Our customers weld steel frames and brackets in small guarded cells, mostly by hand.
We want to sell them a floor-mounted six-axis robot arm for MIG/MAG welding, complete with torch, wire feeder and wire spool. Cabinet and power source exist.

1. Volume and price: 300 a year. A mid-priced product; cost matters, but so does a cell that keeps running.
2. Payload 6 kg at the tool face, torch included, its centre up to 100 mm beyond that face. Reach 1,468 mm from the base axis to the wrist centre.
3. Travel: base ±150°; shoulder 140° forward and 80° back; elbow 130° up and 70° down; forearm roll ±170°; wrist 90° up and 115° down; tool ±300°.
4. Speed: 150°/s on the first three axes, then 270, 200 and 650°/s.
5. Repeatability ±0.1 mm at the wire tip.
6. Welding with 1.2 mm wire and shielding gas, at 320 A and 60% duty.
7. The torch cable must not wind round the wrist or stand out beside the forearm, where clamps would catch it.
8. The robot carries its own 15 kg wire spool, 270 mm across and 100 mm wide, with the bore (50.5 mm) and drive hole (10 mm, 44.5 mm from the centre) of EN ISO 544.
9. A torch that hits a clamp must trip the protective stop, yield at least 6 mm to a straight push, and return to its place without tools.
10. Total mass with welding kit at most 250 kg, for the hoists on site. The plinths have four M16 anchors on a 370 mm square.
11. The cabinet has six 200 V three-phase servo drives with absolute encoder inputs and 24 V brake relays. All its leads must unplug at the base.
12. IP54, 5 to 40 °C, with spatter and grinding dust.
13. Grease, encoder battery and torch cable must be changeable without opening the arm.

---

**What the load asks of each axis**

The worst static case is the arm stretched level, forward. I budget 22.4 kg for the lower arm, 27 kg for the elbow with drives and feeder, 12 kg for the forearm, 6 kg for wrist and torch, and 6 kg of payload. The last two count the torch twice, which is safe. About the shoulder (J2) that gives (22.4 × 0.29 + 27 × 0.58 + 12 × 1.0 + 6 × 1.4 + 6 × 1.54) × 9.81 = 508 N m. About the elbow (J3) it gives (12 × 0.42 + 6 × 0.82 + 6 × 0.96) × 9.81 = 154 N m.

A 2 kW motor of 7.6 N m behind a 121:1 cycloidal reducer at 80% efficiency gives 7.6 × 121 × 0.8 = 736 N m at J2. A 750 W motor of 2.4 N m gives 232 N m at J3. The base axis (J1) lifts nothing, but swings about 70 kg m². Its 1.5 kW motor could peak at 1,350 N m, but its drive is limited to 675 N m to spare the lower arm. That gives 9.6 rad/s², and 150°/s in about 0.27 s.

One arc minute at 1,468 mm is 0.43 mm, so J1 to J3 need reducers with very little play. I use cycloidal ones there, each driven by a gear on its motor's shaft.

**Where the weight sits**

The reach is 160 mm from J1 to J2, 580 mm of lower arm, and √(700² + 200²) = 728 mm to the wrist centre.

The spool could ride on the elbow, close to the feeder. A full one of about 16 kg would add 16 × 0.58 × 9.81 = 91 N m to J2 and swing with every move. It goes on the turret, and a 2 m conduit leads the wire to the feeder. The 5.5 kg feeder does sit behind the elbow, because that keeps the torch cable near 1 m.

I hang the lower arm on one side of the turret. A fork round the shoulder would need a second bearing, bored in line, where the motor now stands. The reducer's own bearing carries the arm instead. The elbow then returns to the midplane, so forearm and J1 lie in one plane.

Base and turret are ductile iron: they are low, and their stiffness counts at full reach. The large castings from the lower arm outward are A356. In iron, at 2.6 times the density, those castings would use up much of the shoulder's margin.

At 300 a year, sand casting suits all the large bodies. Die casting tools would not pay back, and weldments would need stress relief and the same milling. It asks for draft, cored rooms and 3 mm of stock on machined faces. The lower arm is a box with 8 mm walls, open at both hubs for the cables. Its front and back walls thicken toward the hubs, because the openings break the box there. At the 1,350 N m that J1's motor could give, I estimate 66 MPa round the lower opening, against a yield of 165 MPa. But the load reverses with every swing, and sand-cast A356 endures only about 60 MPa. Half the torque leaves 33 MPa and adds no weight, so J1's drive is limited to that; J2's peak must still be added, and strain gauges must confirm the stress. Crashes and brake stops can load the arm more, but they are few; their peak must be worked out against the yield.

Ten M12 screws on a 120 mm circle hold the arm. At 55 kN each and a friction of 0.2 they carry 10 × 55 × 0.2 × 60 = 6,600 N m, against J2's peak of 1,900.

When J2 peaks with the arm upright, the moving mass also pushes about 2 kN sideways, 495 mm above the floor. The base sees 1,900 + 2,000 × 0.495 = 2,890 N m, or 3.9 kN on each of two anchors 370 mm from the other pair. With the arm over a corner, one anchor takes 2,890 / 0.523 = 5.5 kN.

**A wrist with a hole through it**

A torch cable beside the wrist would wind round it over ±300° and catch on clamps. So it runs through the forearm axis (J4) and the tool axis (J6).

J4 uses a hollow 50:1 strain wave unit, driven from the side by a 28:56 belt. An acetal sleeve leaves 46 mm for the torch cable and the wrist motors' leads. The bore, not the load, sets this size: 1.27 × 100 × 0.7 = 89 N m is several times what the payload needs.

For J6 a second hollow strain wave unit would be simplest, but the one at J4 is 150 mm across, and the fork is 141 mm wide inside. Instead a belt in the right prong (14:48), a bevel pair (15:30) and a 14-tooth pinion turn an 84-tooth hollow gear with a 44 mm bore. That is 41:1 in all, and 0.32 × 41.1 × 0.88 = 11.6 N m. The bevels are lapped and shimmed, and a sprung split gear closes the last mesh. The 0.8 arcmin left in the bevels moves a tip 50 mm off axis by 0.012 mm.

J5 tilts the wrist through an 80:1 unit and a 20:24 belt: 0.32 × 96 × 0.7 = 21.5 N m. The payload takes 6 × 9.81 × 0.233 = 13.7 N m, which leaves 7.8. The wrist itself takes up to 6 × 9.81 × 0.092 = 5.4, so about 2.4 is left to bend the torch cable, whose stiffness must be measured. Both wrist motors lie in the forearm's bridge, where they put no weight on J5 and stay out of the spatter.

**A torch that gives way**

Six springs (8.2 N/mm, compressed 7 mm) press the torch's plate onto three balls in vees with about 350 N. The balls' tilting lines lie 17 to 35 mm off the axis and the tip 230 mm below, so roughly 25 to 55 N tips it. One of two switches in series then opens the stop loop. On a rigid mount the neck would have to take whatever the drives can push.

The neck is live and the robot earthed. A laminate bush and washer, a ceramic pin and an insulating shell separate them. A rotary coupling passes current, gas, wire and the stop loop, so J4 and J6 do not wring the cable.

**Cables, seals and bought parts**

Motors, reducers, bearings, belts, feeder, coupling and connectors are bought. Motor leads pass J1 through a 56 mm acetal-lined bore and lie untied there, so that the twist spreads. Through J4, 190° over 660 mm of free cable is 288° a metre, against the 360 that good torsion cables are rated for.

Foam gaskets 1.5 mm thick, squeezed to 1 mm, close the covers. O-rings close the grease rooms, and split grommets close round cables already laid. Flat covers and plates are laser-cut, and the domed covers of the prongs are cast; shafts and rings are turned.

**Assembly and service**

The J1 reducer goes under the turret, and both go onto the base. The J1 and J2 drives follow, then the lower arm, the elbow built on the bench, and the forearm. The wrist is slid into the fork and its drives are fitted. Harnesses are drawn in with the bottom plate, rear panel, turret cover, elbow box cover and forearm lid off. Torch and spool come last.

The grease plugs of all six axes open outward. Without ports, the reducers of J4 and J5 could be greased only with the arm open. So both are ordered with a filling and a drain port in the rim, each shut by its own M4 plug. M6 plugs in both sides of the elbow housing, and above and below J5 in the left prong, give access to them. The encoder battery sits under a screw cap in the rear panel and is changed with the encoder supply on. The torch cable unscrews from its coupling with a long box spanner down the wrist's bore.

**Check against the brief**

Three changes are still open and hold up the release: the guard under the forearm, the spool's lid and the wider bend at J5, asked for below, are not in the model that follows.

- Volume: the processes suit 300 a year. Price: not costed; quotes are needed before release.
- Payload: met on static torque at all axes but J5, which waits for the cable's stiffness. Scaled up from 196 to 220 kg like the whole robot, J2 needs 570 of 736 N m and J3 173 of 232. Reach: met, 1,468 mm.
- Travel: met axis by axis: ±167°; 155° and 90°; 150° and 80°; ±190°; 105° and 130°; ±360°. The controller excludes folded poses in which torch, feeder or elbow would hit the robot.
- Speed: to be tested. The drives are laid out for 169, 169, 169, 301, 220 and 743°/s, which takes all six motors above their rated speed; their torque there must be worked out first.
- Repeatability: to be tested. At full reach ±0.1 mm is ±0.23 arcmin at J1, so a limit on play must be agreed with the reducers' maker.
- Welding current: to be tested for heat. The lead is 70 mm², its connectors are rated 400 A.
- Torch cable: met at the sides, missed below. Its slack bows out below the forearm when the wrist bends down, and clamps there need care. A smooth guard under the forearm must keep them off the cable; its depth is to be worked out, so that it clears the fully bent wrist and lets the cable be changed, and it takes room above the work.
- Spool: met, 270 × 100 mm on a 50 mm hub, with an 8.5 mm pin at 44.5 mm.
- Collision: met for yield, 7 mm; trip and return to be tested.
- Mass: met. The budget was 196 kg; the links add up to about 220 kg with a part-used spool, and a full one adds some 4 kg. At 224 kg that leaves about 26 kg, far more than a sheet guard, a lid and a larger wrist need.
- Anchors: the holes fit; whether the plinths hold 5.5 kN an anchor must be asked. Unplugging leads: met, at the rear panel.
- IP54 and temperature: missed at the spool, the rest to be tested. The spool's hood is open on the right, where dust and spatter reach the live coil; a lid must close it.
- Service: met for the encoder battery, the torch cable and the grease of all six axes.

The price of the slim wrist is cable life. I estimate that the torch cable bends to a 22 mm radius at J5, where several times that is usual. The motor bundles at J1, J2 and J3 and the welding lead at J3 also bend tighter than usual. I count them all as wear parts. Worn insulation can arc or shock, so bending tests must set when each is changed, and show that the wire still feeds through the bend at J5. But 22 mm already strains the wire by 0.6 / 22 = 2.7%, far past its yield, so it leaves the bend curled. The wrist must grow for a wider bend, and J5's torque must be checked for the longer lever.

design.py (build123d, millimetres) builds the pieces and their assembly, and ends with product, the parts list, where each made piece names the folder of its shop programs. Its other words: bodies: what moves as one, the first standing still; joins: how the copies of a body hold; joints: a tree, each at 0 in the pose drawn; stops: copies that meet at the end of a range; couples: gears, screws, belts and cables; springs: their two ends; cables: drawn only; order: each copy with the way it comes from, and how far; show: about six seconds of the product at work; stands: false if it is held, hung or bolted down; mounted: what a wall, door or bench holds; yearly: how many are made in a year; spec: the ratings, loads, sizes and flows of such a product; drives: what moves each axis; tools: tool points with their payload; unit: two parts of one bought reducer or screw; harnesses: wires and cables with their ends, holds and runs, cut to length. Part 1 of 6:

FILE: design.py
"""Six-axis arc welding robot with a hollow wrist: 6 kg payload, 1,468 mm reach."""

from functools import cache
from math import acos, asin, atan2, cos, degrees, hypot, pi, radians, sin, sqrt, tan
from typing import NamedTuple

from build123d import *


# ---------------------------------------------------------------- kinds of feature

TOP, SIDE, END = Plane.XY, Plane.YZ, Plane.ZX  # their (u, v, level) are (x, y, z), (y, z, x) and (z, x, y)
CUT = Mode.SUBTRACT
PITCH = {3: 0.5, 4: 0.7, 5: 0.8, 6: 1, 8: 1.25, 10: 1.5, 12: 1.75}
TAP_DRILL = {3: 2.5, 4: 3.3, 5: 4.2, 6: 5, 8: 6.8, 10: 8.5, 12: 10.2}
CLEARANCE = {3: 3.4, 4: 4.5, 5: 5.5, 6: 6.6, 8: 9, 10: 11, 12: 13.5}
COUNTERBORE = {3: 6, 4: 8, 5: 10, 6: 11, 8: 15, 10: 18, 12: 20}
DRILL_POINT = 140


class Holes(NamedTuple):
    """Drilled holes from level top to level floor; thread is the tapped depth, sink a countersink's diameter."""
    spots: list
    d: float
    top: float
    floor: float
    frame: Plane = TOP
    thread: float = 0
    flat: bool = False
    reamed: bool = False
    sink: float = 0
    point: float = DRILL_POINT


class Seat(NamedTuple):
    """A round machined seat; cored is the diameter that is open before it is cut."""
    d: float
    top: float
    floor: float
    frame: Plane = TOP
    cored: float = 0
    at: tuple = (0, 0)
    fit: bool = False


class Flat(NamedTuple):
    """A machined face or pocket inside an outline."""
    outline: list
    top: float
    floor: float
    frame: Plane = TOP


class Bolts(NamedTuple):
    """Screws that enter their threads at level face and bear at level head."""
    m: int
    length: int
    spots: list
    face: float
    head: float
    norm: str = "ISO4762"

    @property
    def way(self):
        return 1 if self.head >= self.face else -1

    @property
    def depth(self):
        return self.length - abs(self.head - self.face) + 2 * PITCH[self.m]

    def tapped(self, frame=TOP, through=0):
        thread = through + 2 * PITCH[self.m] if through else self.depth
        return Holes(self.spots, self.m, self.face, self.face - self.way * (thread + 2 * PITCH[self.m]), frame, thread)

    def clear(self, frame=TOP):
        return Holes(self.spots, CLEARANCE[self.m], self.head, self.face - self.way * 0.5, frame, sink=2.24 * self.m * (self.norm == "ISO10642"))

    def from_behind(self, frame=TOP):
        return Holes(self.spots, CLEARANCE[self.m], self.face, self.head + self.way * 0.5, frame)

    def sunk(self, top, frame=TOP):
        return Holes(self.spots, COUNTERBORE[self.m], top, self.head, frame, flat=True)

    def threads(self, origin=0):
        z = self.face - origin
        return [{"male": False, "d": self.m, "pitch": PITCH[self.m], "from": [u, v, z], "to": [u, v, z - self.way * self.depth]} for u, v in self.spots]

    def places(self):
        return [Location((u, v, self.head), (90 - 90 * self.way, 0, 0)) for u, v in self.spots]


class Spring(NamedTuple):
    """A compression spring with closed ends."""
    wire: float
    outer: float
    coils: int
    free: float
    fitted: float


class Guide(NamedTuple):
    """A cable guide with a bell mouth of radius mouth at its upper (1) or lower end (-1)."""
    outside: list
    bore: float
    mouth: float
    end: int = 1

    @property
    def contours(self):
        return self.outside, plain(self.bore, self.outside[0][1], self.outside[-1][1])


def polar(r, angle, at=(0, 0)):
    return (at[0] + r * cos(radians(angle)), at[1] + r * sin(radians(angle)))


def ring(pcd, count, start=0, at=(0, 0)):
    return [polar(pcd / 2, start + 360 * k / count, at) for k in range(count)]


def grid(us, vs):
    return [(u, v) for u in us for v in vs]


def oblong(u0, u1, v0, v1, r):
    """An outline is a list of circles (u, v, r) that it wraps anticlockwise; a negative r is a hollow."""
    return [(u0 + r, v0 + r, r), (u1 - r, v0 + r, r), (u1 - r, v1 - r, r), (u0 + r, v1 - r, r)]


def slot(at, way, d):
    return [(at[0] + s * way[0], at[1] + s * way[1], d / 2) for s in (-1, 1)]


def corners(points):
    """The outline of an anticlockwise polygon whose corners (u, v, r) are rounded."""
    circles = []
    for before, (u, v, r), after in zip(points[-1:] + points[:-1], points, points[1:] + points[:1]):
        a, b = ((Vector(p[:2]) - Vector(u, v)).normalized() for p in (before, after))
        centre = Vector(u, v) + (a + b).normalized() * (r / sin(acos(a.dot(b)) / 2))
        circles.append((centre.X, centre.Y, r if b.cross(a).Z > 0 else -r))
    return circles


def arcs(outline, inset=0):
    """Start, middle and end of each arc of an outline, and its radius."""
    normals = [atan2(b[1] - a[1], b[0] - a[0]) - acos((a[2] - b[2]) / hypot(b[0] - a[0], b[1] - a[1])) for a, b in zip(outline, outline[1:] + outline[:1])]
    found = []
    for k, (u, v, r) in enumerate(outline):
        sweep = (normals[k] - normals[k - 1]) % (2 * pi) - 2 * pi * (r < 0)
        found.append((*(polar(r - inset, degrees(normals[k - 1] + f * sweep), (u, v)) for f in (0, 0.5, 1)), r - inset))
    return found


def sketch(outline, inset=0):
    bends = arcs(outline, inset)
    with BuildSketch() as shape:
        with BuildLine():
            for (start, middle, end, r), following in zip(bends, bends[1:] + bends[:1]):
                if r:
                    ThreePointArc(start, middle, end)
                Line(end, following[0])
        make_face()
    return shape.face()


def polygon(points):
    with BuildSketch() as shape:
        with BuildLine():
            Polyline(*points, close=True)
        make_face()
    return shape.face()


def pad(frame, face, a, b, mode=Mode.ADD):
    extrude(frame.offset(a) * face, b - a, dir=frame.z_dir, mode=mode)


def boss(frame, d, a, b, at=(0, 0), mode=Mode.ADD):
    with Locations(frame.location * Pos(*at, (a + b) / 2)):
        Cylinder(d / 2, abs(b - a), mode=mode)


def spin(frame, face, mode=Mode.ADD):
    """Revolves a half section (radius, level) about the frame's axis."""
    revolve(frame.location * (Plane.XZ * face), Axis(frame.origin, frame.z_dir), mode=mode)


def blend(radius):
    """Rounds the edges along which the last feature meets the part."""
    fillet(edges(Select.NEW), radius)


def slab(frame, outline, a, b, edges=(0, 0), draft=1.2, parting=0):
    """A cast body from level a to level b that narrows away from the parting; edges are the radii round its two ends."""
    widest = min(max(parting, a), b)
    with BuildPart() as part:
        loft([frame.offset(z) * sketch(outline, abs(z - widest) * tan(radians(draft))) for z in sorted({a, widest, b})], ruled=True)
        for end, radius in zip((0, -1), edges):
            if radius:
                fillet(part.faces().sort_by(Axis(frame.origin, frame.z_dir))[end].edges(), radius)
    return part.part


def steps(*rows, lead=0.5, inside=False):
    """The contour (radius, level) of rising steps (diameter, from, to), with a lead-in on every outer corner."""
    points, out = [], -1 if inside else 1
    for k, (d, a, b) in enumerate(rows):
        low, high = (n < 0 or n == len(rows) or out * (d - rows[n][0]) > 2.4 * lead for n in (k - 1, k + 1))
        points += [(d / 2 - out * lead, a), (d / 2, a + lead)] if low and lead else [(d / 2, a)]
        points += [(d / 2, b - lead), (d / 2 - out * lead, b)] if high and lead else [(d / 2, b)]
    return points


def bores(*rows, lead=0.3):
    return steps(*rows, lead=lead, inside=True)


def turn(outside, inside=None, frame=TOP):
    spin(frame, polygon(outside + (inside or [(0, outside[0][1]), (0, outside[-1][1])])[::-1]))


def machine(*cuts):
    """Takes flats, seats and holes out of the part that is being built."""
    tools = []
    for cut in cuts:
        way, deep = (1 if cut.top > cut.floor else -1), abs(cut.top - cut.floor)
        if isinstance(cut, Flat):
            tools.append(extrude(cut.frame.offset(cut.floor) * sketch(cut.outline), deep + 0.5, dir=cut.frame.z_dir * way, mode=Mode.PRIVATE))
            continue
        r = cut.d / 2
        if isinstance(cut, Seat):
            spots, wall = [cut.at], [(r + 0.7, -0.2), (r, 0.5), (r, deep), (0, deep)] if cut.fit else [(r, -0.5), (r, deep), (0, deep)]
        else:
            core = TAP_DRILL[cut.d] / 2 if cut.thread else r - 0.1 * cut.reamed
            full = cut.thread or cut.reamed * (deep - 1)
            spots, wall = cut.spots, [(cut.sink / 2 + 0.2, -0.2), (r, cut.sink / 2 - r)] if cut.sink else [(r, -0.2)]
            wall += [(r, full), (core, full)] if full else []
            wall += [(core, deep), (0, deep + (0 if cut.flat else core / tan(radians(cut.point / 2))))]
        tool = revolve(Plane.XZ * polygon([(x, -way * z) for x, z in [(0, wall[0][1]), *wall]]), Axis.Z, mode=Mode.PRIVATE)
        tools += [cut.frame.location * Pos(u, v, cut.top) * tool for u, v in spots]
    add(tools, mode=CUT)


def grooved(contour, d, floor, a, b):
    """A contour with a groove of diameter floor in its land of diameter d."""
    return [p for p in contour if p[1] < a] + [(d / 2, a), (floor / 2, a), (floor / 2, b), (d / 2, b)] + [p for p in contour if p[1] > b]


def belt_centres(teeth, length):
    straight = length - BELT_PITCH * sum(teeth) / 2
    return (straight + sqrt(straight**2 - 2 * ((teeth[1] - teeth[0]) * BELT_PITCH / pi) ** 2)) / 4


# ---------------------------------------------------------------- axes

SHOULDER = (-160, 495)  # J2 ahead of J1 and above the floor
ARM_LENGTH, ARM_LEAN = 580, 19
ELBOW_RISE = 200
FOREARM_LENGTH = 700
FLANGE_FACE = -133  # below the wrist centre

ARM = Location((0, *SHOULDER), (-ARM_LEAN, 0, 0))
ELBOW = Pos((ARM * Pos(0, 0, ARM_LENGTH)).position)
WRIST = ELBOW * Pos(0, -FOREARM_LENGTH, ELBOW_RISE)
J2_IN_TURRET = SIDE.shift_origin((0, *SHOULDER))
J3_IN_ARM = SIDE.shift_origin((0, 0, ARM_LENGTH))
J4_IN_ELBOW = END.shift_origin((0, 0, ELBOW_RISE))
J4_IN_FOREARM = END.offset(FOREARM_LENGTH)

# ---------------------------------------------------------------- drives


class Cycloid(NamedTuple):
    """A two-stage cycloidal reducer: diameters, then levels along its axis from the output face to the motor's side."""
    carrier: float
    body: float
    flange: float
    spigot: float
    bore: float
    face: float
    heads: float
    seat: float
    end: float


class Servo(NamedTuple):
    """An AC servo with brake and encoder: its flange on z = 0, its shaft toward -z, its sockets toward +x."""
    frame: float
    corner: float
    pilot: float
    pcd: float
    m: int
    flange: float
    body: float
    cap_d: float
    cap: float
    shaft_d: float
    shaft: float
    key: float

    @property
    def large(self):
        return self.frame > 100


J1_UNIT = Cycloid(168, 200, 250, 200, 84, 140, 165, 188, 208)
J2_UNIT = Cycloid(160, 200, 236, 190, 50, -85, -24, -10, 8)
J3_UNIT = Cycloid(110, 138, 172, 124, 34, -116, -86, -64, -48)
# Flanges and pilots are those of the standard frames; J1, J3 and the wrist motors are ordered with short shafts
J1_SERVO = Servo(130, 165, 110, 145, 8, 12, 150, 78, 45, 22, 40, 6)
J2_SERVO = Servo(176, 230, 114.3, 200, 12, 18, 143, 78, 60, 35, 65, 10)
J3_SERVO = Servo(120, 162, 110, 145, 8, 12, 100, 77, 38, 19, 40, 6)
J4_SERVO = Servo(60, 80, 50, 70, 5, 7, 108, 56, 28, 14, 30, 5)
WRIST_SERVO = Servo(40, 54, 30, 46, 4, 5, 100, 38, 25, 8, 19, 3)
KEY_RISE = {3: 1.2, 5: 2, 6: 2.5, 10: 3}  # DIN 6885 keys by width: how far they stand above the shaft
J1_MOTOR_AT, J1_MOTOR_FACE = (0, 120), 270
J2_MOTOR_FACE, J3_MOTOR_FACE, J4_MOTOR_FACE = 40, -3, 70

BELT_PITCH, BELT_WIDTH, BELT_BACK, PITCH_LINE = 5, 9, 1.7, 0.57  # HTD 5M
J4_TEETH, J5_TEETH, J6_TEETH = (28, 56), (20, 24), (14, 48)  # motor and driven pulley
J4_BELT, J5_BELT, J6_BELT = 440, 600, 775
J4_MOTOR_AT = polar(belt_centres(J4_TEETH, J4_BELT), 80)
WRIST_MOTOR_Z = 56
J5_MOTOR_AT, J6_MOTOR_AT = ((sqrt(belt_centres(t, n) ** 2 - WRIST_MOTOR_Z**2), WRIST_MOTOR_Z) for t, n in ((J5_TEETH, J5_BELT), (J6_TEETH, J6_BELT)))
GEAR_MODULE, SPUR_TEETH, SPUR_SHIFT, BEVEL_TEETH, BACKLASH = 1, (14, 84), 0.3, (15, 30), 0.04  # J6
PINION_AT = (GEAR_MODULE * sum(SPUR_TEETH) / 2, 0)
BEVEL_PLAY = 0.01  # on each gear of the lapped pair, once it is shimmed: 0.8 minutes of arc at the flange
GEAR_PHASE = 180 / SPUR_TEETH[1]

# ---------------------------------------------------------------- faces and outlines

STOCK = 3  # on cast faces that are machined
PLATE = 5  # motor plates and panel
GASKET, GASKET_GAP = 1.5, 1  # closed-cell foam, squeezed by a third
CORD, CORD_GAP, CORD_ROOM = 2, 1.55, 2.6  # O-rings at motors, carriers and J1 sleeve: squeezed 22%, grooves 78% full
THIN_CORD, THIN_GAP, THIN_ROOM = 1.5, 1.15, 2  # O-rings under the glands and the J6 gear room: squeezed 23%, grooves 77% full
CARRIER_RINGS = {"J1": 85, "J2": 72, "J3": 50}  # bores, inside the screw circles
BASE_R, BASE_TOP, BASE_RELIEF, DECK_UNDER = 190, 154, 5, 122
FOOT_REACH, FOOT_TOP, ANCHOR_SQUARE = 214, 22, 370
PANEL_FACE, PANEL_HALF, PANEL_TOP = 297, 140, 118
PANEL_OUTSIDE = PANEL_FACE + GASKET_GAP + PLATE
PANEL_OPENING = oblong(20, 103, 14 - PANEL_HALF, PANEL_HALF - 14, 8)
PANEL_MIDDLE = (BASE_RELIEF + PANEL_TOP) / 2
MOTOR_SOCKET_AT, ENCODER_SOCKET_AT, BOARD_AT = ((PANEL_MIDDLE, x) for x in (96, 42, -92))
WELD_SOCKET_AT, GAS_PORT_AT, CELL_HOLDER_AT, FEEDER_SOCKET_AT = grid((42, 82), (-40, -6))
MOTOR_SOCKET, ENCODER_SOCKET = 103, 83  # screw pitch of the bulkhead housings, sizes 16B and 10B
EARTH_AT, EARTH_FACE = (93, 116), 250
J1_STOP_AT, J1_STOP_FACE = (0, 209), 120
# New grease enters J1 above the centre gear; the old leaves under the carrier, along a rib of the deck
DRAIN_ANGLE, DRAIN_R, DRAIN_Z = 22.5, 38.5, 131
DRAIN_SIDE = Plane(Rot(0, 0, DRAIN_ANGLE) * SIDE.location)
J2_STOP_FACE = -80
# Buffers: steel core, polyurethane tyre, length, and how deep the core stands in the casting, which takes its shear and bending
BUFFERS = {"J1": (24, 40, 22, 8), "J2": (24, 34, 19, 12), "J3": (22, 30, 18, 8)}
# An axis is zeroed by a ground pin pushed through two reamed holes: J1, J4, J5 and J6 as drawn, J2 upright, J3 15 degrees above square
J1_GAUGE, J2_GAUGE, J3_GAUGES, J4_GAUGE, J5_GAUGE, J6_GAUGE = (45, 203), (-15, 151), (polar(95, 234), polar(95, 249)), (81, 0), (0, 37), (0, -119)

TURRET_R, SKIRT_BOTTOM, SKIRT_TOP, DOME_R, DOME_TOP = 200, 157, 193, 188, 255
UPRIGHT_FACE, BOX_FACE, BOX_ROOT, BOX_TOP, CHEEK_FACE, SPOOL_PAD = -22, -198, -105, 380, 135, 143
UPRIGHT = [(*SHOULDER, 127), (-219, 394, 60), (-194, 208, 14), (-148, 178, 10), (-72, 178, 10), (0, 380, -60)]
CABLE_BOX = corners([(-110, 261, 8), (45, 261, 20), (70, 196, 12), (145, 196, 12), (145, BOX_TOP, 24), (0, BOX_TOP, 20), (-110, 322, 10)])
BOX_OPENING = corners([(-93, 278, 8), (58, 278, 30), (83, 213, 8), (128, 213, 8), (128, 363, 18), (5, 363, 12), (-93, 311, 8)])
BOX_OUTSIDE = BOX_FACE - GASKET_GAP - 2
BOX_TILT = 28
BOX_SLOPE = Plane(origin=(-169, -57, 351), x_dir=(1, 0, 0), z_dir=(0, -sin(radians(BOX_TILT)), cos(radians(BOX_TILT))))
GLAND_HOLE = 34
J1_GROMMET_AT, J2_GROMMET_AT, DUCT_BACK, DUCT_TOP = (325, 95), (92, -8), 36, 381

# Lower arm: level, left face, crease, right face, half depth at the crease and at the left face
ARM_ROWS = [(0, -215, -160, -98, 97, 76), (110, -213, -158, -101, 92, 70), (270, -205, -152, -106, 78, 58), (470, -194, -145, -111, 70, 52), (ARM_LENGTH, -188, -142, -115, 68, 50)]
ARM_WALL, ARM_LOW_HUB, ARM_TOP_HUB = 8, (-137, -81), (-149, -113)
ARM_HUBS = (200, 142)  # diameters at J2 and J3
# The front and back walls thicken inward toward both hubs, where the box is open: half depth of the hollow, level and radius
ARM_HOLLOW = [(60, -10, 0), (60, 95, 60), (84, 190, 0), (74, 370, 0), (48, 475, 60), (48, ARM_LENGTH + 10, 0)]
# The right wall thickens inward from each hub to beyond its stop lug, and carries the lug's load to the front and back walls: inner face, level and radius
ARM_LOW_BACKING, ARM_TOP_BACKING = -122, -132
ARM_BACKING = [(ARM_LOW_BACKING, -10, 0), (ARM_LOW_BACKING, 170, 60), (-102, 250, 0), (-112, 375, 0), (ARM_TOP_BACKING, 455, 60), (ARM_TOP_BACKING, ARM_LENGTH + 10, 0)]
ARM_CLIPS = [(40, 88, -214), (16, 268, -206), (10, 440, -197)]  # y, z and face of the pads for the welding cable's clips
ARM_CLAMPS = [(0, 300, -202, -190), (0, 400, -197, -185)]  # y, z, outer and inner face of the harness clamps

BARREL_R, BARREL_FACE, J4_SEAT, J4_OUTPUT, BELT_CASE_FACE = 87, -112, -96, -134, 104
BELT_CASE = [(0, 0, 62), (J4_MOTOR_AT[0] + 32, J4_MOTOR_AT[1] + 23, 18), (J4_MOTOR_AT[0] - 28, J4_MOTOR_AT[1] + 23, 18)]
ELBOW_HUB, ELBOW_BOX_FACE, ELBOW_INLET, ELBOW_BACK = 176, -81, (-32, 149), 94
ELBOW_BOX, ELBOW_BOX_OUTSIDE = oblong(-66, 40, 119, 180, 10), ELBOW_BOX_FACE - GASKET_GAP - 3
ELBOW_BOX_OPENING = oblong(-59, 32, 128, 171, 14)
ELBOW_OUTLETS = [(116, -22), (116, 30)]  # z and x of the grommets for the wrist's and the elbow motor's cables
J4_OUTLET, J4_OUTLET_FACE = (24, 138), 68

PRONG = [(0, 0, 57), (356, 61, 39), (190, 40, 60)]
PRONG_POCKET = [(0, 0, 46), (342, 59, 29), (190, 40, 48)]
PRONG_FACE, PRONG_FLOOR, FORK_LEFT, FORK_RIGHT = 88, 79, -68, 73
COVER_FLANGE, COVER_TOP = 92, 105  # the raw inside clears shafts and pulleys by 3
COVER_SPACER = (4.3, 7, GASKET_GAP)  # one in the gasket at each screw, so that the cover is drawn down on metal
J5_SEAT, J5_BOSS_FACE, J5_OUTPUT = -60, -45, -41
J4_PORT_AT, J5_PORT_AT = (J4_SEAT - 5, ELBOW_RISE), (J5_SEAT - 4, 0)  # plugged holes over the grease ports in the reducers' rims: y and z, x and y
ROOT_R, ROOT_INSIDE = 72, -146
LID, LID_OPENING, LID_SEAT = oblong(-62, 62, 228, 356, 12), oblong(-48, 48, 242, 344, 10), 97
BAY_BACK, BAY_GROMMET_AT = (378, 384), (66, 0)
TUNNEL_HALF = 51  # lets a straight key reach the root screws
WRIST_R, WRIST_TOP, WRIST_FACE, TRUNNION_FACE, CHEEK_INSIDE = 56, -66, -98, 66, 26
WRIST_PLAN = [(0, 0, WRIST_R), (50, -14, 20), (50, 14, 20)]
J6_BEARING = (-116, -108)
J6_NIP = 0.1  # retainer and gear stop this short of their mates, so that they clamp the bearing's rings

SPOOL_AT, SPOOL_D, SPOOL_BORE, SPOOL_SIDES = (330, 491), 270, 50.5, (205, 305)  # the least bore of EN ISO 544
WIRE_ANGLE, WIRE_OFFSET = 40, -95  # the wire leaves the coil on a tangent, up and to the back
HOOD_BACK, HOOD_RIM, HOOD_R, HOOD_WALL = 186, 324, 172, 2.1
SPOOL_BRACKET, FEEDER_SHEET, FEEDER_SHELF = 12, 6, 98

# ---------------------------------------------------------------- screws

BOTTOM_SCREWS = Bolts(5, 10, ring(356, 12, 15), BASE_RELIEF + GASKET_GAP, BASE_RELIEF - 1.5, "ISO7380")
PANEL_SCREWS = Bolts(5, 12, grid((13, 110), (-128, 0, 128)), PANEL_FACE, PANEL_OUTSIDE, "ISO7380")
SOCKETS = [(MOTOR_SOCKET_AT, MOTOR_SOCKET), (ENCODER_SOCKET_AT, ENCODER_SOCKET)]
SOCKET_SCREWS = Bolts(4, 10, [spot for (u, v), pitch in SOCKETS for spot in grid((u - pitch / 2, u + pitch / 2), (v - 16, v + 16))], PANEL_OUTSIDE, PANEL_OUTSIDE + 5)
LUG = 0.8  # one ring terminal under each earth screw and its captive serrated washer, on a bare face
EARTH_SCREW = Bolts(6, 12, [EARTH_AT], EARTH_FACE, EARTH_FACE + LUG, "DIN6900")
PANEL_EARTH, TURRET_EARTH, ARM_EARTH, ELBOW_EARTH, FOREARM_EARTH = (Bolts(5, length, spots, face, face + side * LUG, "DIN6900") for length, spots, face, side in (
    (6, [(62, 12)], PANEL_OUTSIDE - PLATE, -1), (8, [(30, 4)], DUCT_TOP + 2.2, 1), (8, [(28, 495), (-28, 495)], ARM_TOP_BACKING - 3, -1),
    (8, [(52, 13), (76, 13)], ELBOW_BACK, 1), (8, [(-26, 271)], 80, 1)))
SLEEVE_SCREWS = Bolts(5, 12, ring(80, 4, 45), DECK_UNDER, DECK_UNDER - 4)
LINER_SCREWS = Bolts(4, 10, ring(82, 2), SLEEVE_SCREWS.head, SLEEVE_SCREWS.head - 6.5)
J1_STOP_SCREW = Bolts(12, 45, [J1_STOP_AT], J1_STOP_FACE - BUFFERS["J1"][3], J1_STOP_FACE + BUFFERS["J1"][2])
J1_CARRIER_SCREWS = Bolts(12, 35, ring(130, 8), J1_UNIT.face, DECK_UNDER)
J1_CASE_SCREWS = Bolts(10, 40, ring(233, 10), J1_UNIT.seat, J1_UNIT.heads)
J2_WASHER, J3_WASHER = (13, 24, 2.5), (10.5, 20, 2)  # they let the aluminium bear 55 and 38 kN a screw: friction holds 6,600 and 2,400 N m
J2_CARRIER_SCREWS = Bolts(12, 55, ring(120, 10), J2_UNIT.face, J2_UNIT.face - 37 - J2_WASHER[2])
J2_CASE_SCREWS = Bolts(10, 30, ring(218, 12), J2_UNIT.seat, J2_UNIT.heads)
J3_CARRIER_SCREWS = Bolts(10, 35, ring(80, 8), J3_UNIT.face, J3_UNIT.face - 19 - J3_WASHER[2])
J3_CASE_SCREWS = Bolts(8, 35, ring(154, 12), J3_UNIT.seat, J3_UNIT.heads)
J1_MOTOR_SCREWS = Bolts(8, 25, ring(J1_SERVO.pcd, 4, 45, J1_MOTOR_AT), J1_MOTOR_FACE, J1_MOTOR_FACE + J1_SERVO.flange)
J2_MOTOR_SCREWS = Bolts(12, 35, ring(J2_SERVO.pcd, 4, 45), J2_MOTOR_FACE, J2_MOTOR_FACE + J2_SERVO.flange)
J3_MOTOR_SCREWS = Bolts(8, 25, ring(J3_SERVO.pcd, 4, 45), J3_MOTOR_FACE, J3_MOTOR_FACE + J3_SERVO.flange)
J4_MOTOR_SCREWS = Bolts(5, 12, ring(J4_SERVO.pcd, 4, 45, J4_MOTOR_AT), J4_MOTOR_FACE, J4_MOTOR_FACE - J4_SERVO.flange)
J4_PLATE_SCREWS = Bolts(4, 12, [(J4_MOTOR_AT[0] + u, J4_MOTOR_AT[1] + v) for u, v in ((36, 8), (24, -40), (-22, -40))], J4_MOTOR_FACE, J4_MOTOR_FACE + 5)
WRIST_MOTOR_SCREWS = Bolts(4, 10, ring(WRIST_SERVO.pcd, 2, 45), PRONG_FLOOR, PRONG_FLOOR - WRIST_SERVO.flange)
WRIST_PLATE_SCREWS = Bolts(4, 12, [(-29, 0), (29, 0)], PRONG_FLOOR, PRONG_FLOOR + PLATE)
TURRET_COVER_SCREWS = Bolts(5, 10, [(-101, 270), (-101, 316), (5, 371), (132, 367), (135, 206), (77, 206), (20, 270)], BOX_FACE, BOX_OUTSIDE, "ISO7380")
GLAND_SCREWS = Bolts(4, 10, ring(46, 2, 90), 0, 4, "ISO7380")
J2_PAD_SCREWS = Bolts(5, 10, [(-138, 60), (-118, 60)], BOX_TOP, BOX_TOP + 4, "ISO7380")
J2_STOP_SCREW = Bolts(12, 35, [(3, 138)], J2_STOP_FACE - BUFFERS["J2"][3], -73)
J3_STOP_SCREWS = Bolts(10, 40, [polar(102, 164), polar(102, 84)], J3_UNIT.seat + BUFFERS["J3"][3], J3_UNIT.seat - BUFFERS["J3"][2])
BOX_COVER_SCREWS = Bolts(4, 10, grid((-58.5, 32.5), (126.5, 172.5)), ELBOW_BOX_FACE, ELBOW_BOX_OUTSIDE, "ISO7380")
J4_CASE_SCREWS = Bolts(5, 20, ring(138, 8, 22.5), J4_SEAT, J4_SEAT - 10)
J4_RING_SCREWS = Bolts(4, 16, ring(162, 8, 22.5), BARREL_FACE, BARREL_FACE - 8)
J4_TUBE_SCREWS = Bolts(4, 10, ring(76, 4, 45), -50, -45)
J4_PULLEY_SCREWS = Bolts(3, 10, ring(58, 6), 87.5, 91.5)
ROOT_SCREWS = Bolts(6, 20, ring(96, 8, 22.5), J4_OUTPUT, ROOT_INSIDE)
ELBOW_COVER_SCREWS = Bolts(4, 10, [polar(56.5, a) for a in (0, 180, 270)] + [(J4_MOTOR_AT[0] + u, J4_MOTOR_AT[1] + v) for u, v in ((41.5, 33), (-40, 28))], BELT_CASE_FACE, BELT_CASE_FACE + GASKET_GAP + 3, "ISO7380")
FEEDER_BRACKET_SCREWS = Bolts(6, 16, grid((45, 67), (-44, -18)), ELBOW_BACK, ELBOW_BACK + FEEDER_SHEET)
FEEDER_SCREWS = Bolts(6, 14, grid((-60, 20), (205, 305)), FEEDER_SHELF, FEEDER_SHELF - FEEDER_SHEET)
COVER_SCREWS = Bolts(4, 10, [polar(51, 125), (85, 71.3), (200, 93.3), (300, 93.3), (386, 61), (300, 15.4), (200, -6.9), (85, -33.1), polar(51, 235)],
                     PRONG_FACE, PRONG_FACE + GASKET_GAP + 3, "ISO7380")
LID_SCREWS = Bolts(4, 10, grid((-55, 55), (236, 348)), LID_SEAT, LID_SEAT + GASKET_GAP + 2, "ISO7380")
J5_CASE_SCREWS = Bolts(4, 16, ring(71, 6), J5_SEAT, J5_SEAT - 8)
J5_OUTPUT_SCREWS = Bolts(5, 14, ring(27, 6), J5_OUTPUT, J5_OUTPUT + 8)
TRUNNION_SCREWS = Bolts(3, 10, ring(46, 4, 45), TRUNNION_FACE, TRUNNION_FACE + 4, "ISO10642")
J5_RETAINER_SCREWS = Bolts(3, 8, ring(80, 4, 45), PRONG_FLOOR, PRONG_FLOOR + 3)
J6_HOUSING_SCREWS = Bolts(4, 30, ring(101, 6, 30), WRIST_FACE, J6_BEARING[0] - 2)
J6_GEAR_SCREWS = Bolts(3, 25, ring(52, 6), -100.3, -81)
MOUNT_SCREWS = Bolts(4, 35, ring(64, 6), FLANGE_FACE, FLANGE_FACE - 30)
SEAT_RING_SCREWS = Bolts(3, 16, ring(86, 6), -200, -205, "ISO10642")  # they are in by 4 before the springs begin to press
TURRET_CLIP = (-20, 300, BOX_OUTSIDE)
INNER_CLIP_SCREW = Bolts(5, 8, [(64, 322)], BOX_OUTSIDE + 2, BOX_OUTSIDE, "ISO7380")
J6_DOWEL_AT, FLANGE_DOWEL_AT = (60, -20), polar(32, 90)
DOWEL_SLOT, DOWEL_FLOAT, DOWEL_DEPTH = 4.02, 0.5, 7


def ring_seat(bore, face, way, frame=TOP, cored=0, at=(0, 0)):
    """The recess for an O-ring in a face that looks the given way."""
    return Seat(bore + 2 * CORD_ROOM, face, face - way * CORD_GAP, frame, cored, at)


def dowel_slot(at, face):
    """The pilot centres the piece; the dowel only clocks it, in a slot that points at the pilot's axis"""
    return Flat(slot(at, polar(DOWEL_FLOAT, degrees(atan2(at[1], at[0]))), DOWEL_SLOT), face, face - DOWEL_DEPTH)


def washer_seats(bolts, washer, top, frame):
    return Holes(bolts.spots, washer[1] + 2, top, bolts.head - bolts.way * washer[2], frame, flat=True)


def other_side(bolts):
    return bolts._replace(face=-bolts.face, head=-bolts.head)


def around(bolts, at):
    return bolts._replace(spots=[(u + at[0], v + at[1]) for u, v in bolts.spots])


def swung(bolts, angle):
    return bolts._replace(spots=[polar(hypot(u, v), degrees(atan2(v, u)) + angle) for u, v in bolts.spots])


def buffer_seats(axis, bolts, frame=TOP):
    d, _, _, deep = BUFFERS[axis]
    return Holes(bolts.spots, d, bolts.face + bolts.way * deep, bolts.face, frame, flat=True)


def clip_screw(y, z, face):
    return Bolts(5, 10, [(y, z)], face, face - 3, "ISO7380")


def clamp_screw(y, z, outer, inner):
    return Bolts(5, 16, [(y, z)], inner, inner - 11, "ISO7380")


# ---------------------------------------------------------------- base

ANCHORS = grid(*[(-ANCHOR_SQUARE / 2, ANCHOR_SQUARE / 2)] * 2)
LIFTING_EYES = grid((-167, 167), (-155, 155))  # M12 for DIN 580 eye bolts, which lift the folded robot
BASE_CUTS = {
    "feet": Flat(oblong(-220, 220, -220, 220, 2), -STOCK, 0),
    "relief": Seat(392, 0, BASE_RELIEF, cored=330),
    "gasket seat": Seat(376, BASE_RELIEF, BOTTOM_SCREWS.face, cored=330),
    "deck under": Seat(170, DECK_UNDER - STOCK, DECK_UNDER, cored=56),
    "anchors": Holes(ANCHORS, 18, 0, FOOT_TOP + 1),  # for M16 anchors
    "dowels": Holes([(-160, 190), (160, -190)], 12, 0, FOOT_TOP - 6, reamed=True),  # 12 H7
    "bottom screws": BOTTOM_SCREWS.tapped(),
    "sleeve screws": SLEEVE_SCREWS.tapped(),
    "deck": Seat(200, J1_UNIT.face + 3 + STOCK, J1_UNIT.face + 3, cored=56),
    "carrier seat": Seat(J1_UNIT.carrier, J1_UNIT.face + 3, J1_UNIT.face, cored=56, fit=True),
    "carrier ring": ring_seat(CARRIER_RINGS["J1"], J1_UNIT.face, 1, cored=56),
    "sleeve bore": Seat(65, J1_UNIT.face - CORD_GAP, DECK_UNDER - 1, cored=56, fit=True),
    "carrier screws": J1_CARRIER_SCREWS.from_behind(),
    "anchor faces": Holes(ANCHORS, 32, FOOT_TOP, FOOT_TOP - 1.5, flat=True),
    "eye faces": Holes(LIFTING_EYES, 32, FOOT_TOP, FOOT_TOP - 1.5, flat=True),
    "eye threads": Holes(LIFTING_EYES, 12, 0, FOOT_TOP + 8, thread=FOOT_TOP + 4),
    "stop face": Holes([J1_STOP_AT], 41, J1_STOP_FACE + 2, J1_STOP_FACE, flat=True),
    "stop seat": buffer_seats("J1", J1_STOP_SCREW),
    "stop screw": J1_STOP_SCREW.tapped(through=16),
    "gauge hole": Holes([J1_GAUGE], 6, PANEL_TOP + 5, PANEL_TOP - 4, reamed=True),
    "panel": Flat(oblong(0, PANEL_TOP + 5, -PANEL_HALF - 5, PANEL_HALF + 5, 2), PANEL_FACE + STOCK + 2, PANEL_FACE, END),
    "window": Flat(PANEL_OPENING, PANEL_FACE, PANEL_FACE - 12, END),
    "panel screws": PANEL_SCREWS.tapped(END),
    "earth face": Holes([EARTH_AT], 18, EARTH_FACE + STOCK, EARTH_FACE, END, flat=True),
    "earth screw": EARTH_SCREW.tapped(END),
    "drain mouth": Holes([polar(DRAIN_R, DRAIN_ANGLE)], 6, J1_UNIT.face - CORD_GAP, DRAIN_Z),
    "drain plug": Holes([(0, DRAIN_Z)], 13, BASE_R - 3, BASE_R - 9, DRAIN_SIDE, point=118),
    "drain": Holes([(0, DRAIN_Z)], 12, BASE_R - 9, DRAIN_R + 1, DRAIN_SIDE, thread=18, point=118),
}


@cache
def base_skin():
    deck = J1_UNIT.face
    foot = corners([(140, 62, 4), (FOOT_REACH, 148, 10), (FOOT_REACH, FOOT_REACH, 36), (148, FOOT_REACH, 10), (62, 140, 4)])
    with BuildPart() as part:
        spin(TOP, sketch(corners([(0, 2, 0), (BASE_R - 0.5, 2, 0), (BASE_R, BASE_RELIEF, 0), (BASE_R - 4, BASE_TOP, 2), (175, BASE_TOP, 3), (171, deck, 5),
                                  (97, deck, 2), (95, deck + 3 + STOCK, 0), (0, deck + 3 + STOCK, 0)])))
        gussets = [loft([TOP.offset(FOOT_TOP - 2) * sketch([(*(148, 81.5)[::s], 5), (*(203.5, 146)[::s], 5)]),
                         TOP.offset(60) * sketch([(*(148, 81.5)[::s], 3.5), (*(153.55, 87.95)[::s], 3.5)])], ruled=True, mode=Mode.PRIVATE) for s in (1, -1)]
        with PolarLocations(0, 4):
            add([slab(TOP, foot, -STOCK, FOOT_TOP, (0, 1), draft=1.5, parting=BASE_RELIEF), *gussets])
        add(slab(TOP, oblong(-PANEL_HALF, PANEL_HALF, 100, PANEL_FACE + STOCK + 2, 8), BASE_RELIEF, PANEL_TOP, (0, 3)))  # connector box
        with Locations((*J1_STOP_AT, J1_STOP_FACE - 1)):
            Cone(20.5, 20, 6)
        with Locations((*J1_GAUGE, PANEL_TOP + 2)):
            Cone(9, 8, 6)
    return part.part


@cache
def base_room():
    with BuildPart() as part:
        spin(TOP, sketch(corners([(0, -5, 0), (194, -5, 0), (193, 2.5, 0), (169, 2.5, 0), (169, 20, 3), (181.5, 28, 5), (178.5, 130, 10), (90, 130, 5),
                                  (82, DECK_UNDER - STOCK, 0), (29, DECK_UNDER - STOCK, 0), (28, 149, 0), (0, 149, 0)])))
        pad(END, sketch(oblong(13, 110, 9 - PANEL_HALF, PANEL_HALF - 9, 8)), 112, PANEL_FACE - 11)
        pad(END, sketch(PANEL_OPENING, STOCK), PANEL_FACE - 16, PANEL_FACE + 8)
        pad(DRAIN_SIDE, sketch(oblong(-11, 11, DRAIN_Z - 11, J1_UNIT.face, 8)), 78, BASE_R - 4, CUT)
        pad(END, sketch([(*EARTH_AT, 8), (112, 133, 14)]), EARTH_FACE - 24, EARTH_FACE - 1, CUT)
        boss(END, 15, EARTH_FACE - 2, EARTH_FACE + STOCK, EARTH_AT, CUT)
        boss(TOP, 38, J1_STOP_SCREW.face - 16, J1_STOP_FACE, J1_STOP_AT, CUT)
        for angle in (30, 150, 210, 270, 330):  # ribs under the deck
            pad(Plane.XZ.rotated((0, 0, angle)), polygon([(92, 131), (186, 80), (186, 131)]), -4, 4, CUT)
    return part.part


def make_base():
    with BuildPart() as part:
        add(base_skin())
        add(base_room(), mode=CUT)
        machine(*BASE_CUTS.values())
    return part.part


# ---------------------------------------------------------------- turret

SPOOL_BRACKET_SCREWS = Bolts(8, 25, grid((15, 85), (279, 303)), SPOOL_PAD, SPOOL_PAD + SPOOL_BRACKET, "ISO10642")
J1_PLUGS, J2_PLUG, J3_PLUG = [(-82, 62), (82, 62)], (SHOULDER[1], 20), (0, -34)  # grease ports
CENTRE_BEARING, CENTRE_BEARING_Z = (80, 100, 10), 235  # carries the top of the J1 centre gear
J1_MOTOR_PAD, SPOOL_PAD_PLAN = oblong(-68, 68, J1_MOTOR_AT[1] - 68, J1_MOTOR_AT[1] + 68, 22), oblong(0, 100, 266, 316, 8)
TURRET_EYE = (-30, 8)  # M12 for the eye bolt that lifts the turret onto the base
TURRET_CUTS = {
    "case face": Seat(262, J1_UNIT.seat - STOCK, J1_UNIT.seat, cored=190),
    "case bore": Seat(J1_UNIT.spigot, J1_UNIT.seat, J1_UNIT.end + 2, cored=192, fit=True),
    "bearing seat": Seat(CENTRE_BEARING[1], CENTRE_BEARING_Z, 245.3, cored=88, fit=True),
    "bearing relief": Seat(92, 245.3, 246, cored=58),
    "seal seat": Seat(85, 246, 256, cored=58, fit=True),
    "guide seat": Seat(80, 256, 258, cored=58),
    "guide way": Seat(76, 258, 266, cored=58),
    "J1 gauge hole": Holes([J1_GAUGE], 6, SKIRT_BOTTOM + 1, 180, reamed=True),
    "case screws": J1_CASE_SCREWS.tapped(),
    "motor face": Flat(oblong(-70, 70, J1_MOTOR_AT[1] - 70, J1_MOTOR_AT[1] + 72, 11), J1_MOTOR_FACE + STOCK, J1_MOTOR_FACE),
    "motor ring": ring_seat(J1_SERVO.pilot, J1_MOTOR_FACE, 1, cored=56, at=J1_MOTOR_AT),
    "motor pilot": Seat(J1_SERVO.pilot, J1_MOTOR_FACE - CORD_GAP, J1_MOTOR_FACE - 6, cored=56, at=J1_MOTOR_AT, fit=True),
    "pinion room": Seat(64, J1_MOTOR_FACE - 6, 216, cored=54, at=J1_MOTOR_AT),
    "motor screws": J1_MOTOR_SCREWS.tapped(),
    "plug faces": Holes(J1_PLUGS, 16, 261, 259, flat=True),
    "plugs": Holes(J1_PLUGS, 10, 259, 239, thread=17),
    "pad face": Flat(oblong(-156, -98, 36, 84, 11), BOX_TOP + STOCK, BOX_TOP),
    "pad screws": J2_PAD_SCREWS.tapped(through=8),
    "top grommet face": Holes([J2_GROMMET_AT], 34, DUCT_TOP + 5, DUCT_TOP, flat=True),
    "top grommet": Holes([J2_GROMMET_AT], 25, DUCT_TOP, DUCT_TOP - 10),
    "earth face": Holes(TURRET_EARTH.spots, 34, DUCT_TOP + 5, TURRET_EARTH.face, flat=True),
    "earth screw": TURRET_EARTH.tapped(through=7),
    "eye face": Holes([TURRET_EYE], 34, DUCT_TOP + 5, TURRET_EARTH.face, flat=True),
    "eye thread": Holes([TURRET_EYE], 12, TURRET_EARTH.face, TURRET_EARTH.face - 24, thread=21),
    "J2 recess": Seat(J2_UNIT.flange + 1, UPRIGHT_FACE, J2_UNIT.seat, J2_IN_TURRET, cored=180),
    "J2 bore": Seat(J2_UNIT.spigot, J2_UNIT.seat, J2_UNIT.end + 2, J2_IN_TURRET, cored=182, fit=True),
    "J2 case screws": J2_CASE_SCREWS.tapped(J2_IN_TURRET),
    "J2 gauge hole": Holes([J2_GAUGE], 6, UPRIGHT_FACE + 0.5, -4, J2_IN_TURRET, reamed=True),
    "box face": Flat(oblong(-116, 151, 194, BOX_TOP + 6, 2), BOX_FACE - STOCK, BOX_FACE, SIDE),
    "cover screws": TURRET_COVER_SCREWS.tapped(SIDE),
    "J2 motor face": Seat(232, J2_MOTOR_FACE + STOCK, J2_MOTOR_FACE, J2_IN_TURRET, cored=104),
    "J2 motor ring": ring_seat(J2_SERVO.pilot, J2_MOTOR_FACE, 1, J2_IN_TURRET, 104),
    "J2 pilot": Seat(J2_SERVO.pilot, J2_MOTOR_FACE - CORD_GAP, 26, J2_IN_TURRET, cored=106, fit=True),
    "J2 motor screws": J2_MOTOR_SCREWS.tapped(J2_IN_TURRET),
    "spool pad": Flat(oblong(-8, 108, 258, 322, 2), SPOOL_PAD + STOCK, SPOOL_PAD, SIDE),
    "spool screws": SPOOL_BRACKET_SCREWS.tapped(SIDE, through=18),
    "back grommet": Holes([J1_GROMMET_AT], 25, DUCT_BACK, DUCT_BACK - 10, END),
    "J2 plug": Holes([J2_PLUG], 10, -33, -80, END, thread=16),
    "gland face": Seat(60, 2, 0, BOX_SLOPE, cored=28),
    "gland bore": Holes([(0, 0)], GLAND_HOLE, 0, -10, BOX_SLOPE, point=118),
    "gland screws": GLAND_SCREWS.tapped(BOX_SLOPE, through=9),
}


@cache
def dome():
    with BuildPart() as part:
        spin(TOP.rotated((0, 0, 90)), sketch(corners([(0, SKIRT_BOTTOM, 0), (TURRET_R, SKIRT_BOTTOM, 1.5), (TURRET_R, SKIRT_TOP - 1, 2), (DOME_R, SKIRT_TOP, 3), (DOME_R, DOME_TOP - 1, 35),
                                                      (134, DOME_TOP + 1, 5), (126, 259, 5), (0, 262.5, 0)])))
    return part.part


def upright():
    (_, _, brow, _), (chin, _, _, _) = arcs(UPRIGHT)[1:3]
    front = Plane(origin=(0, *chin), x_dir=(1, 0, 0), z_dir=(0, chin[1] - brow[1], brow[0] - chin[0]))
    flank = corners([(134, 160, 0), (200, 160, 0), (200, 640, 0), (58, 640, 0), (62, 455, 160), (95, 384, 30)])
    with BuildPart() as part:
        add(slab(SIDE, UPRIGHT, UPRIGHT_FACE, 140, (3, 0)))
        pad(Plane.XZ, sketch(flank), 0, 300, CUT)
        blend(3)
        add(slab(SIDE, corners([(-168, 205, 8), (-66, 205, 8), (-66, 360, 8), (-204, 360, 6), (-204, 315, 12), (-178, 245, 60)]), -72, -15, (3, 0)))  # gusset
        blend(6)
        pad(front, sketch(corners([(-6, 4, 5), (108, 4, 5), (80, 180, 5), (-6, 180, 5)])), -6, 5, CUT)
        blend(3)
        for bay in ([(-264, 382, 6), (-194, 208, 6), (-164, 208, 6), (-164, 366, 6)], [(-156, 366, 6), (-156, 208, 6), (-76, 208, 6), (-76, 380, 6)]):
            pad(SIDE, sketch(corners(bay)), -13, 145, CUT)
        for pocket in (oblong(-154, -78, 215, 351, 8), corners([(-196, 351, 6), (-196, 316, 6), (-178, 268, 5), (-165, 268, 5), (-165, 351, 6)])):  # the gusset is cored from both bays
            pad(SIDE, sketch(pocket), -64, -10, CUT)
        spin(J2_IN_TURRET, polygon([(0, J2_MOTOR_FACE + STOCK), (117, J2_MOTOR_FACE + STOCK), (120, 145), (0, 145)]), CUT)
        add(slab(SIDE, oblong(SHOULDER[0] - 24, SHOULDER[0] + 15, 612, 656, 5), UPRIGHT_FACE + 0.5, -7, (1.5, 1.5)))  # gauge lug
        pad(Plane.XZ, polygon([(-9, 616), (24, 616), (-9, 635)]), -SHOULDER[0] - 6, -SHOULDER[0] + 6)
    return part.part


def gusset_foot():
    """The blend in which the gusset's flank runs out on the dome."""
    with BuildPart() as part:
        with BuildSketch(Plane.XZ.offset(100)):
            with BuildLine():
                flank = RadiusArc((-91, 219), (-71.5, 274), -95)
                Polyline(flank @ 1, (-66, 274), (-66, 219), flank @ 0)
            make_face()
        extrude(amount=80)
        boss(TOP, 2 * DOME_R - 4, SKIRT_TOP, 280, mode=Mode.INTERSECT)
    return part.part

@cache
def turret_skin():
    with BuildPart() as part:
        add(dome())
        add(upright())
        add(gusset_foot())
        add(slab(SIDE, CABLE_BOX, BOX_FACE - STOCK, BOX_ROOT, (0, 4), draft=1))
        add(slab(SIDE, oblong(-108, -60, 240, 325, 8), -112, -66))
        add(slab(SIDE, oblong(-74, 72, 232, 266, 6), -168, -108, (4, 0)))
        add(slab(SIDE, oblong(-72, DUCT_BACK + 4, 235, DUCT_TOP + 4, 16), -112, CHEEK_FACE, (0, 5), draft=1))  # cable duct over the axis
        add(slab(SIDE, corners([(10, 215, 6), (122, 215, 6), (122, 322, 20), (70, 330, 50), (10, 378, 6)]), CHEEK_FACE - 10, CHEEK_FACE - 1, (2, 2)))
        add(slab(SIDE, SPOOL_PAD_PLAN, CHEEK_FACE - 6, SPOOL_PAD + STOCK, draft=3))
        blend(3)
        add(slab(TOP, J1_MOTOR_PAD, SKIRT_TOP - 4, J1_MOTOR_FACE + STOCK))
        add(slab(TOP, oblong(-151, -109, 42, 78, 6), BOX_TOP - 4, BOX_TOP + STOCK, draft=3))
        boss(BOX_SLOPE, 57, -5, TURRET_CUTS["gland face"].top)
        boss(END, 34, DUCT_BACK, DUCT_BACK + 5, J1_GROMMET_AT, CUT)
        add(slab(SIDE, oblong(-216, -193, 125, 186, 6), -15, 15, (4, 4)))  # stop lug
        blend(3)
        add(slab(SIDE, oblong(-206, -190, SKIRT_BOTTOM + 1, 189, 5), -30, 30, (3, 3)))
        blend(2)
        add(slab(SIDE, oblong(186, J1_GAUGE[1] + 9, SKIRT_BOTTOM + 1, 177, 4), -10, J1_GAUGE[0] + 11, (3, 3)))  # gauge lug
    return part.part


@cache
def turret_rooms():
    """The gear room under the dome, the cable way and the shoulder's grease room"""
    ring_face = J1_UNIT.seat - STOCK
    with BuildPart() as way:
        pad(SIDE, sketch(corners([(-103, 268, 6), (50, 268, 25), (75, 204, 6), (137, 204, 6), (137, 373, 17), (2, 373, 14), (-103, 317, 6)])), BOX_FACE + 13, -112)
        pad(SIDE, sketch(BOX_OPENING), BOX_FACE - 6, BOX_FACE + 15)
        pad(SIDE, sketch(oblong(-63, DUCT_BACK - 5, 250, DUCT_TOP - 5, 10)), -104, CHEEK_FACE - 9)
        pad(SIDE, sketch(corners([(-62, 269, 6), (30, 269, 6), (30, 372, 10), (2, 372, 14), (-62, 337, 6)])), -120, -100)
        pad(SIDE, sketch(oblong(-100, -50, 270, 315, 6)), -118, -80)
        boss(BOX_SLOPE, TURRET_CUTS["gland face"].cored, -12, 5)
        boss(TOP, 24, DUCT_TOP - 27, DUCT_TOP, TURRET_EYE, CUT)
        add(dome(), mode=CUT)
    with BuildPart() as under:
        spin(TOP, sketch(corners([(0, 154, 0), (191.5, 154, 0), (191, 183, 3), (181, 187, 3), (180.5, 247, 28), (127, 248, 6), (130, ring_face, 0), (97, ring_face, 0), (97, 216, 3),
                                  (118, 219, 4), (118, 251, 6), (60, 254, 4), (57, CENTRE_BEARING_Z, 0), (46, CENTRE_BEARING_Z, 0), (45, 242, 0), (30, 242, 0), (30, 275, 0), (0, 275, 0)])))
        pad(TOP, sketch(oblong(-39, 39, 108, 160, 20)), 208, 260, CUT)
        pad(TOP, sketch(oblong(-20, 20, 50, 82, 8)), 245, 258, CUT)  # a rib feeds the bearing hub from the motor pad
        for spot in J1_MOTOR_SCREWS.spots[2:] + J1_PLUGS:  # these keep the screw holes blind, and give the plugs their thread
            boss(TOP, 20, 246, 258, spot, CUT)
        boss(TOP, 56, 215.5, J1_MOTOR_FACE + 6, J1_MOTOR_AT)
        add(way.part)
    with BuildPart() as shoulder:
        spin(J2_IN_TURRET, sketch(corners([(0, -25, 0), (115, -25, 0), (114, J2_UNIT.seat - STOCK, 0), (92, J2_UNIT.seat - STOCK, 0), (91, 12, 4), (86, 27, 5), (54, 27, 3), (54, 46, 0), (0, 46, 0)])))
    return under.part, shoulder.part


def make_turret():
    with BuildPart() as part:
        add(turret_skin())
        add(turret_rooms(), mode=CUT)
        machine(*TURRET_CUTS.values())
    return part.part


# ---------------------------------------------------------------- lower arm

ARM_CUTS = {
    "low face": Seat(204, ARM_LOW_HUB[1] + STOCK, ARM_LOW_HUB[1], SIDE, cored=56),
    "low seat": Seat(J2_UNIT.carrier, ARM_LOW_HUB[1], J2_UNIT.face, SIDE, cored=56, fit=True),
    "top face": Seat(146, ARM_TOP_HUB[1] + STOCK, ARM_TOP_HUB[1], J3_IN_ARM, cored=36),
    "top seat": Seat(J3_UNIT.carrier, ARM_TOP_HUB[1], J3_UNIT.face, J3_IN_ARM, cored=36, fit=True),
    "low ring": ring_seat(CARRIER_RINGS["J2"], J2_UNIT.face, 1, SIDE, 56),
    "top ring": ring_seat(CARRIER_RINGS["J3"], J3_UNIT.face, 1, J3_IN_ARM, 36),
    "earth face": Holes(ARM_EARTH.spots, 18, ARM_EARTH.face - STOCK, ARM_EARTH.face, SIDE, flat=True),
    "earth screw": ARM_EARTH.tapped(SIDE),
    "stop face": Holes(J2_STOP_SCREW.spots, 36, J2_STOP_FACE + STOCK, J2_STOP_FACE, SIDE, flat=True),
    "stop seat": buffer_seats("J2", J2_STOP_SCREW, SIDE),
    "stop screw": J2_STOP_SCREW.tapped(SIDE),
    "J2 gauge hole": Holes([J2_GAUGE], 6, J2_STOP_FACE + STOCK, J2_STOP_FACE - 10, SIDE, reamed=True),
    "J3 gauge hole": Holes([J3_GAUGES[0]], 6, -100, -113, J3_IN_ARM, reamed=True),
    "low screws": J2_CARRIER_SCREWS.from_behind(SIDE),
    "top screws": J3_CARRIER_SCREWS.from_behind(J3_IN_ARM),
    "low heads": washer_seats(J2_CARRIER_SCREWS, J2_WASHER, ARM_LOW_HUB[0], SIDE),
    "top heads": washer_seats(J3_CARRIER_SCREWS, J3_WASHER, ARM_TOP_HUB[0], J3_IN_ARM),
    "low plug": Holes([(0, 0)], 10, -112, -88, SIDE, thread=20),  # grease ports
    "top plug": Holes([(0, 0)], 10, -144, -116, J3_IN_ARM, thread=14),
    **{f"clip face {z}": Flat(oblong(-18, y + 30, z - 16, z + 16, 11), face - STOCK, face, SIDE) for y, z, face in ARM_CLIPS},
    **{f"clip screw {clip[1]}": clip_screw(*clip).tapped(SIDE, through=11) for clip in ARM_CLIPS},
    **{f"clamp face {clamp[1]}": clamp_screw(*clamp).sunk(clamp[2] - 3, SIDE) for clamp in ARM_CLAMPS},
    **{f"clamp screw {clamp[1]}": clamp_screw(*clamp).clear(SIDE) for clamp in ARM_CLAMPS},
}


def arm_beam(wall=0):
    """The box section, with a crease along its front and back; both sides are crowned for draft."""
    sections = []
    for z, left, crease, right, deep, slim in ARM_ROWS:
        half = [(right - 1.6 - wall, deep - 2 - wall, 7), (crease, deep - wall, 12), (left + 1.4 + wall, slim - 0.7 * wall, 7)]
        points = [(right - wall, 0, 300), *half, (left + wall, 0, 300), *[(x, -y, r) for x, y, r in half[::-1]]]
        sections.append(TOP.offset(z) * sketch(corners(points)))
    with BuildPart() as part:
        loft(sections)
    return part.part


@cache
def arm_skin():
    low, top = ARM_LOW_HUB, ARM_TOP_HUB
    with BuildPart() as part:
        add(arm_beam())
        mouth = [Plane.XZ.offset(y) * sketch(corners([(-240, -20, 0), (low[0] + 1, -20, 0), (low[0] + 1, z, 24), (-240, z, 0)])) for y, z in ((110, 80), (-110, 34))]
        loft(mouth, ruled=True, mode=CUT)
        blend(3)
        pad(Plane.XZ, sketch(corners([(-230, 402, 0), (top[0] + 1, 572, 60), (top[0] + 1, 620, 0), (-230, 620, 0)])), -110, 110, CUT)
        blend(3)
        spin(SIDE.rotated((-90, 0, 0)), sketch(corners([(0, low[0], 0), (ARM_HUBS[0] / 2, low[0], 3), (ARM_HUBS[0] / 2, low[1] + STOCK, 0), (0, low[1] + STOCK, 0)])))
        blend(4)
        spin(J3_IN_ARM.rotated((90, 0, 0)), sketch(corners([(0, top[0], 0), (ARM_HUBS[1] / 2, top[0], 3), (ARM_HUBS[1] / 2, top[1] + STOCK, 0), (0, top[1] + STOCK, 0)])))
        blend(2)
        pad(Plane.XZ, sketch(corners([(-132, -48, 0), (-132, 86, 0), (-162, 86, 0), (-162, -5, 20)])), -87, -79)  # the back wall runs on down the hub
        add(slab(Plane.XZ, corners([(-108, 112, 3), (J2_STOP_FACE + STOCK, 116, 3), (J2_STOP_FACE + STOCK, 160, 3), (-108, 164, 3)]), -22, 22, (2, 2)))  # J2 stop lug
        blend(5)
        add(slab(Plane.XZ, oblong(-118, -69, ARM_LENGTH - 116, ARM_LENGTH - 89, 4), -20, 20, (2, 2), draft=3))  # J3 stop lug
        blend(5)
        for y, z, face in ARM_CLIPS:
            add(slab(END, oblong(z - 9, z + 9, face - STOCK, face + 6, 2), -10, y + 22))
        boss(J3_IN_ARM, 14, -118, -100, J3_GAUGES[0])
        blend(3)
    return part.part
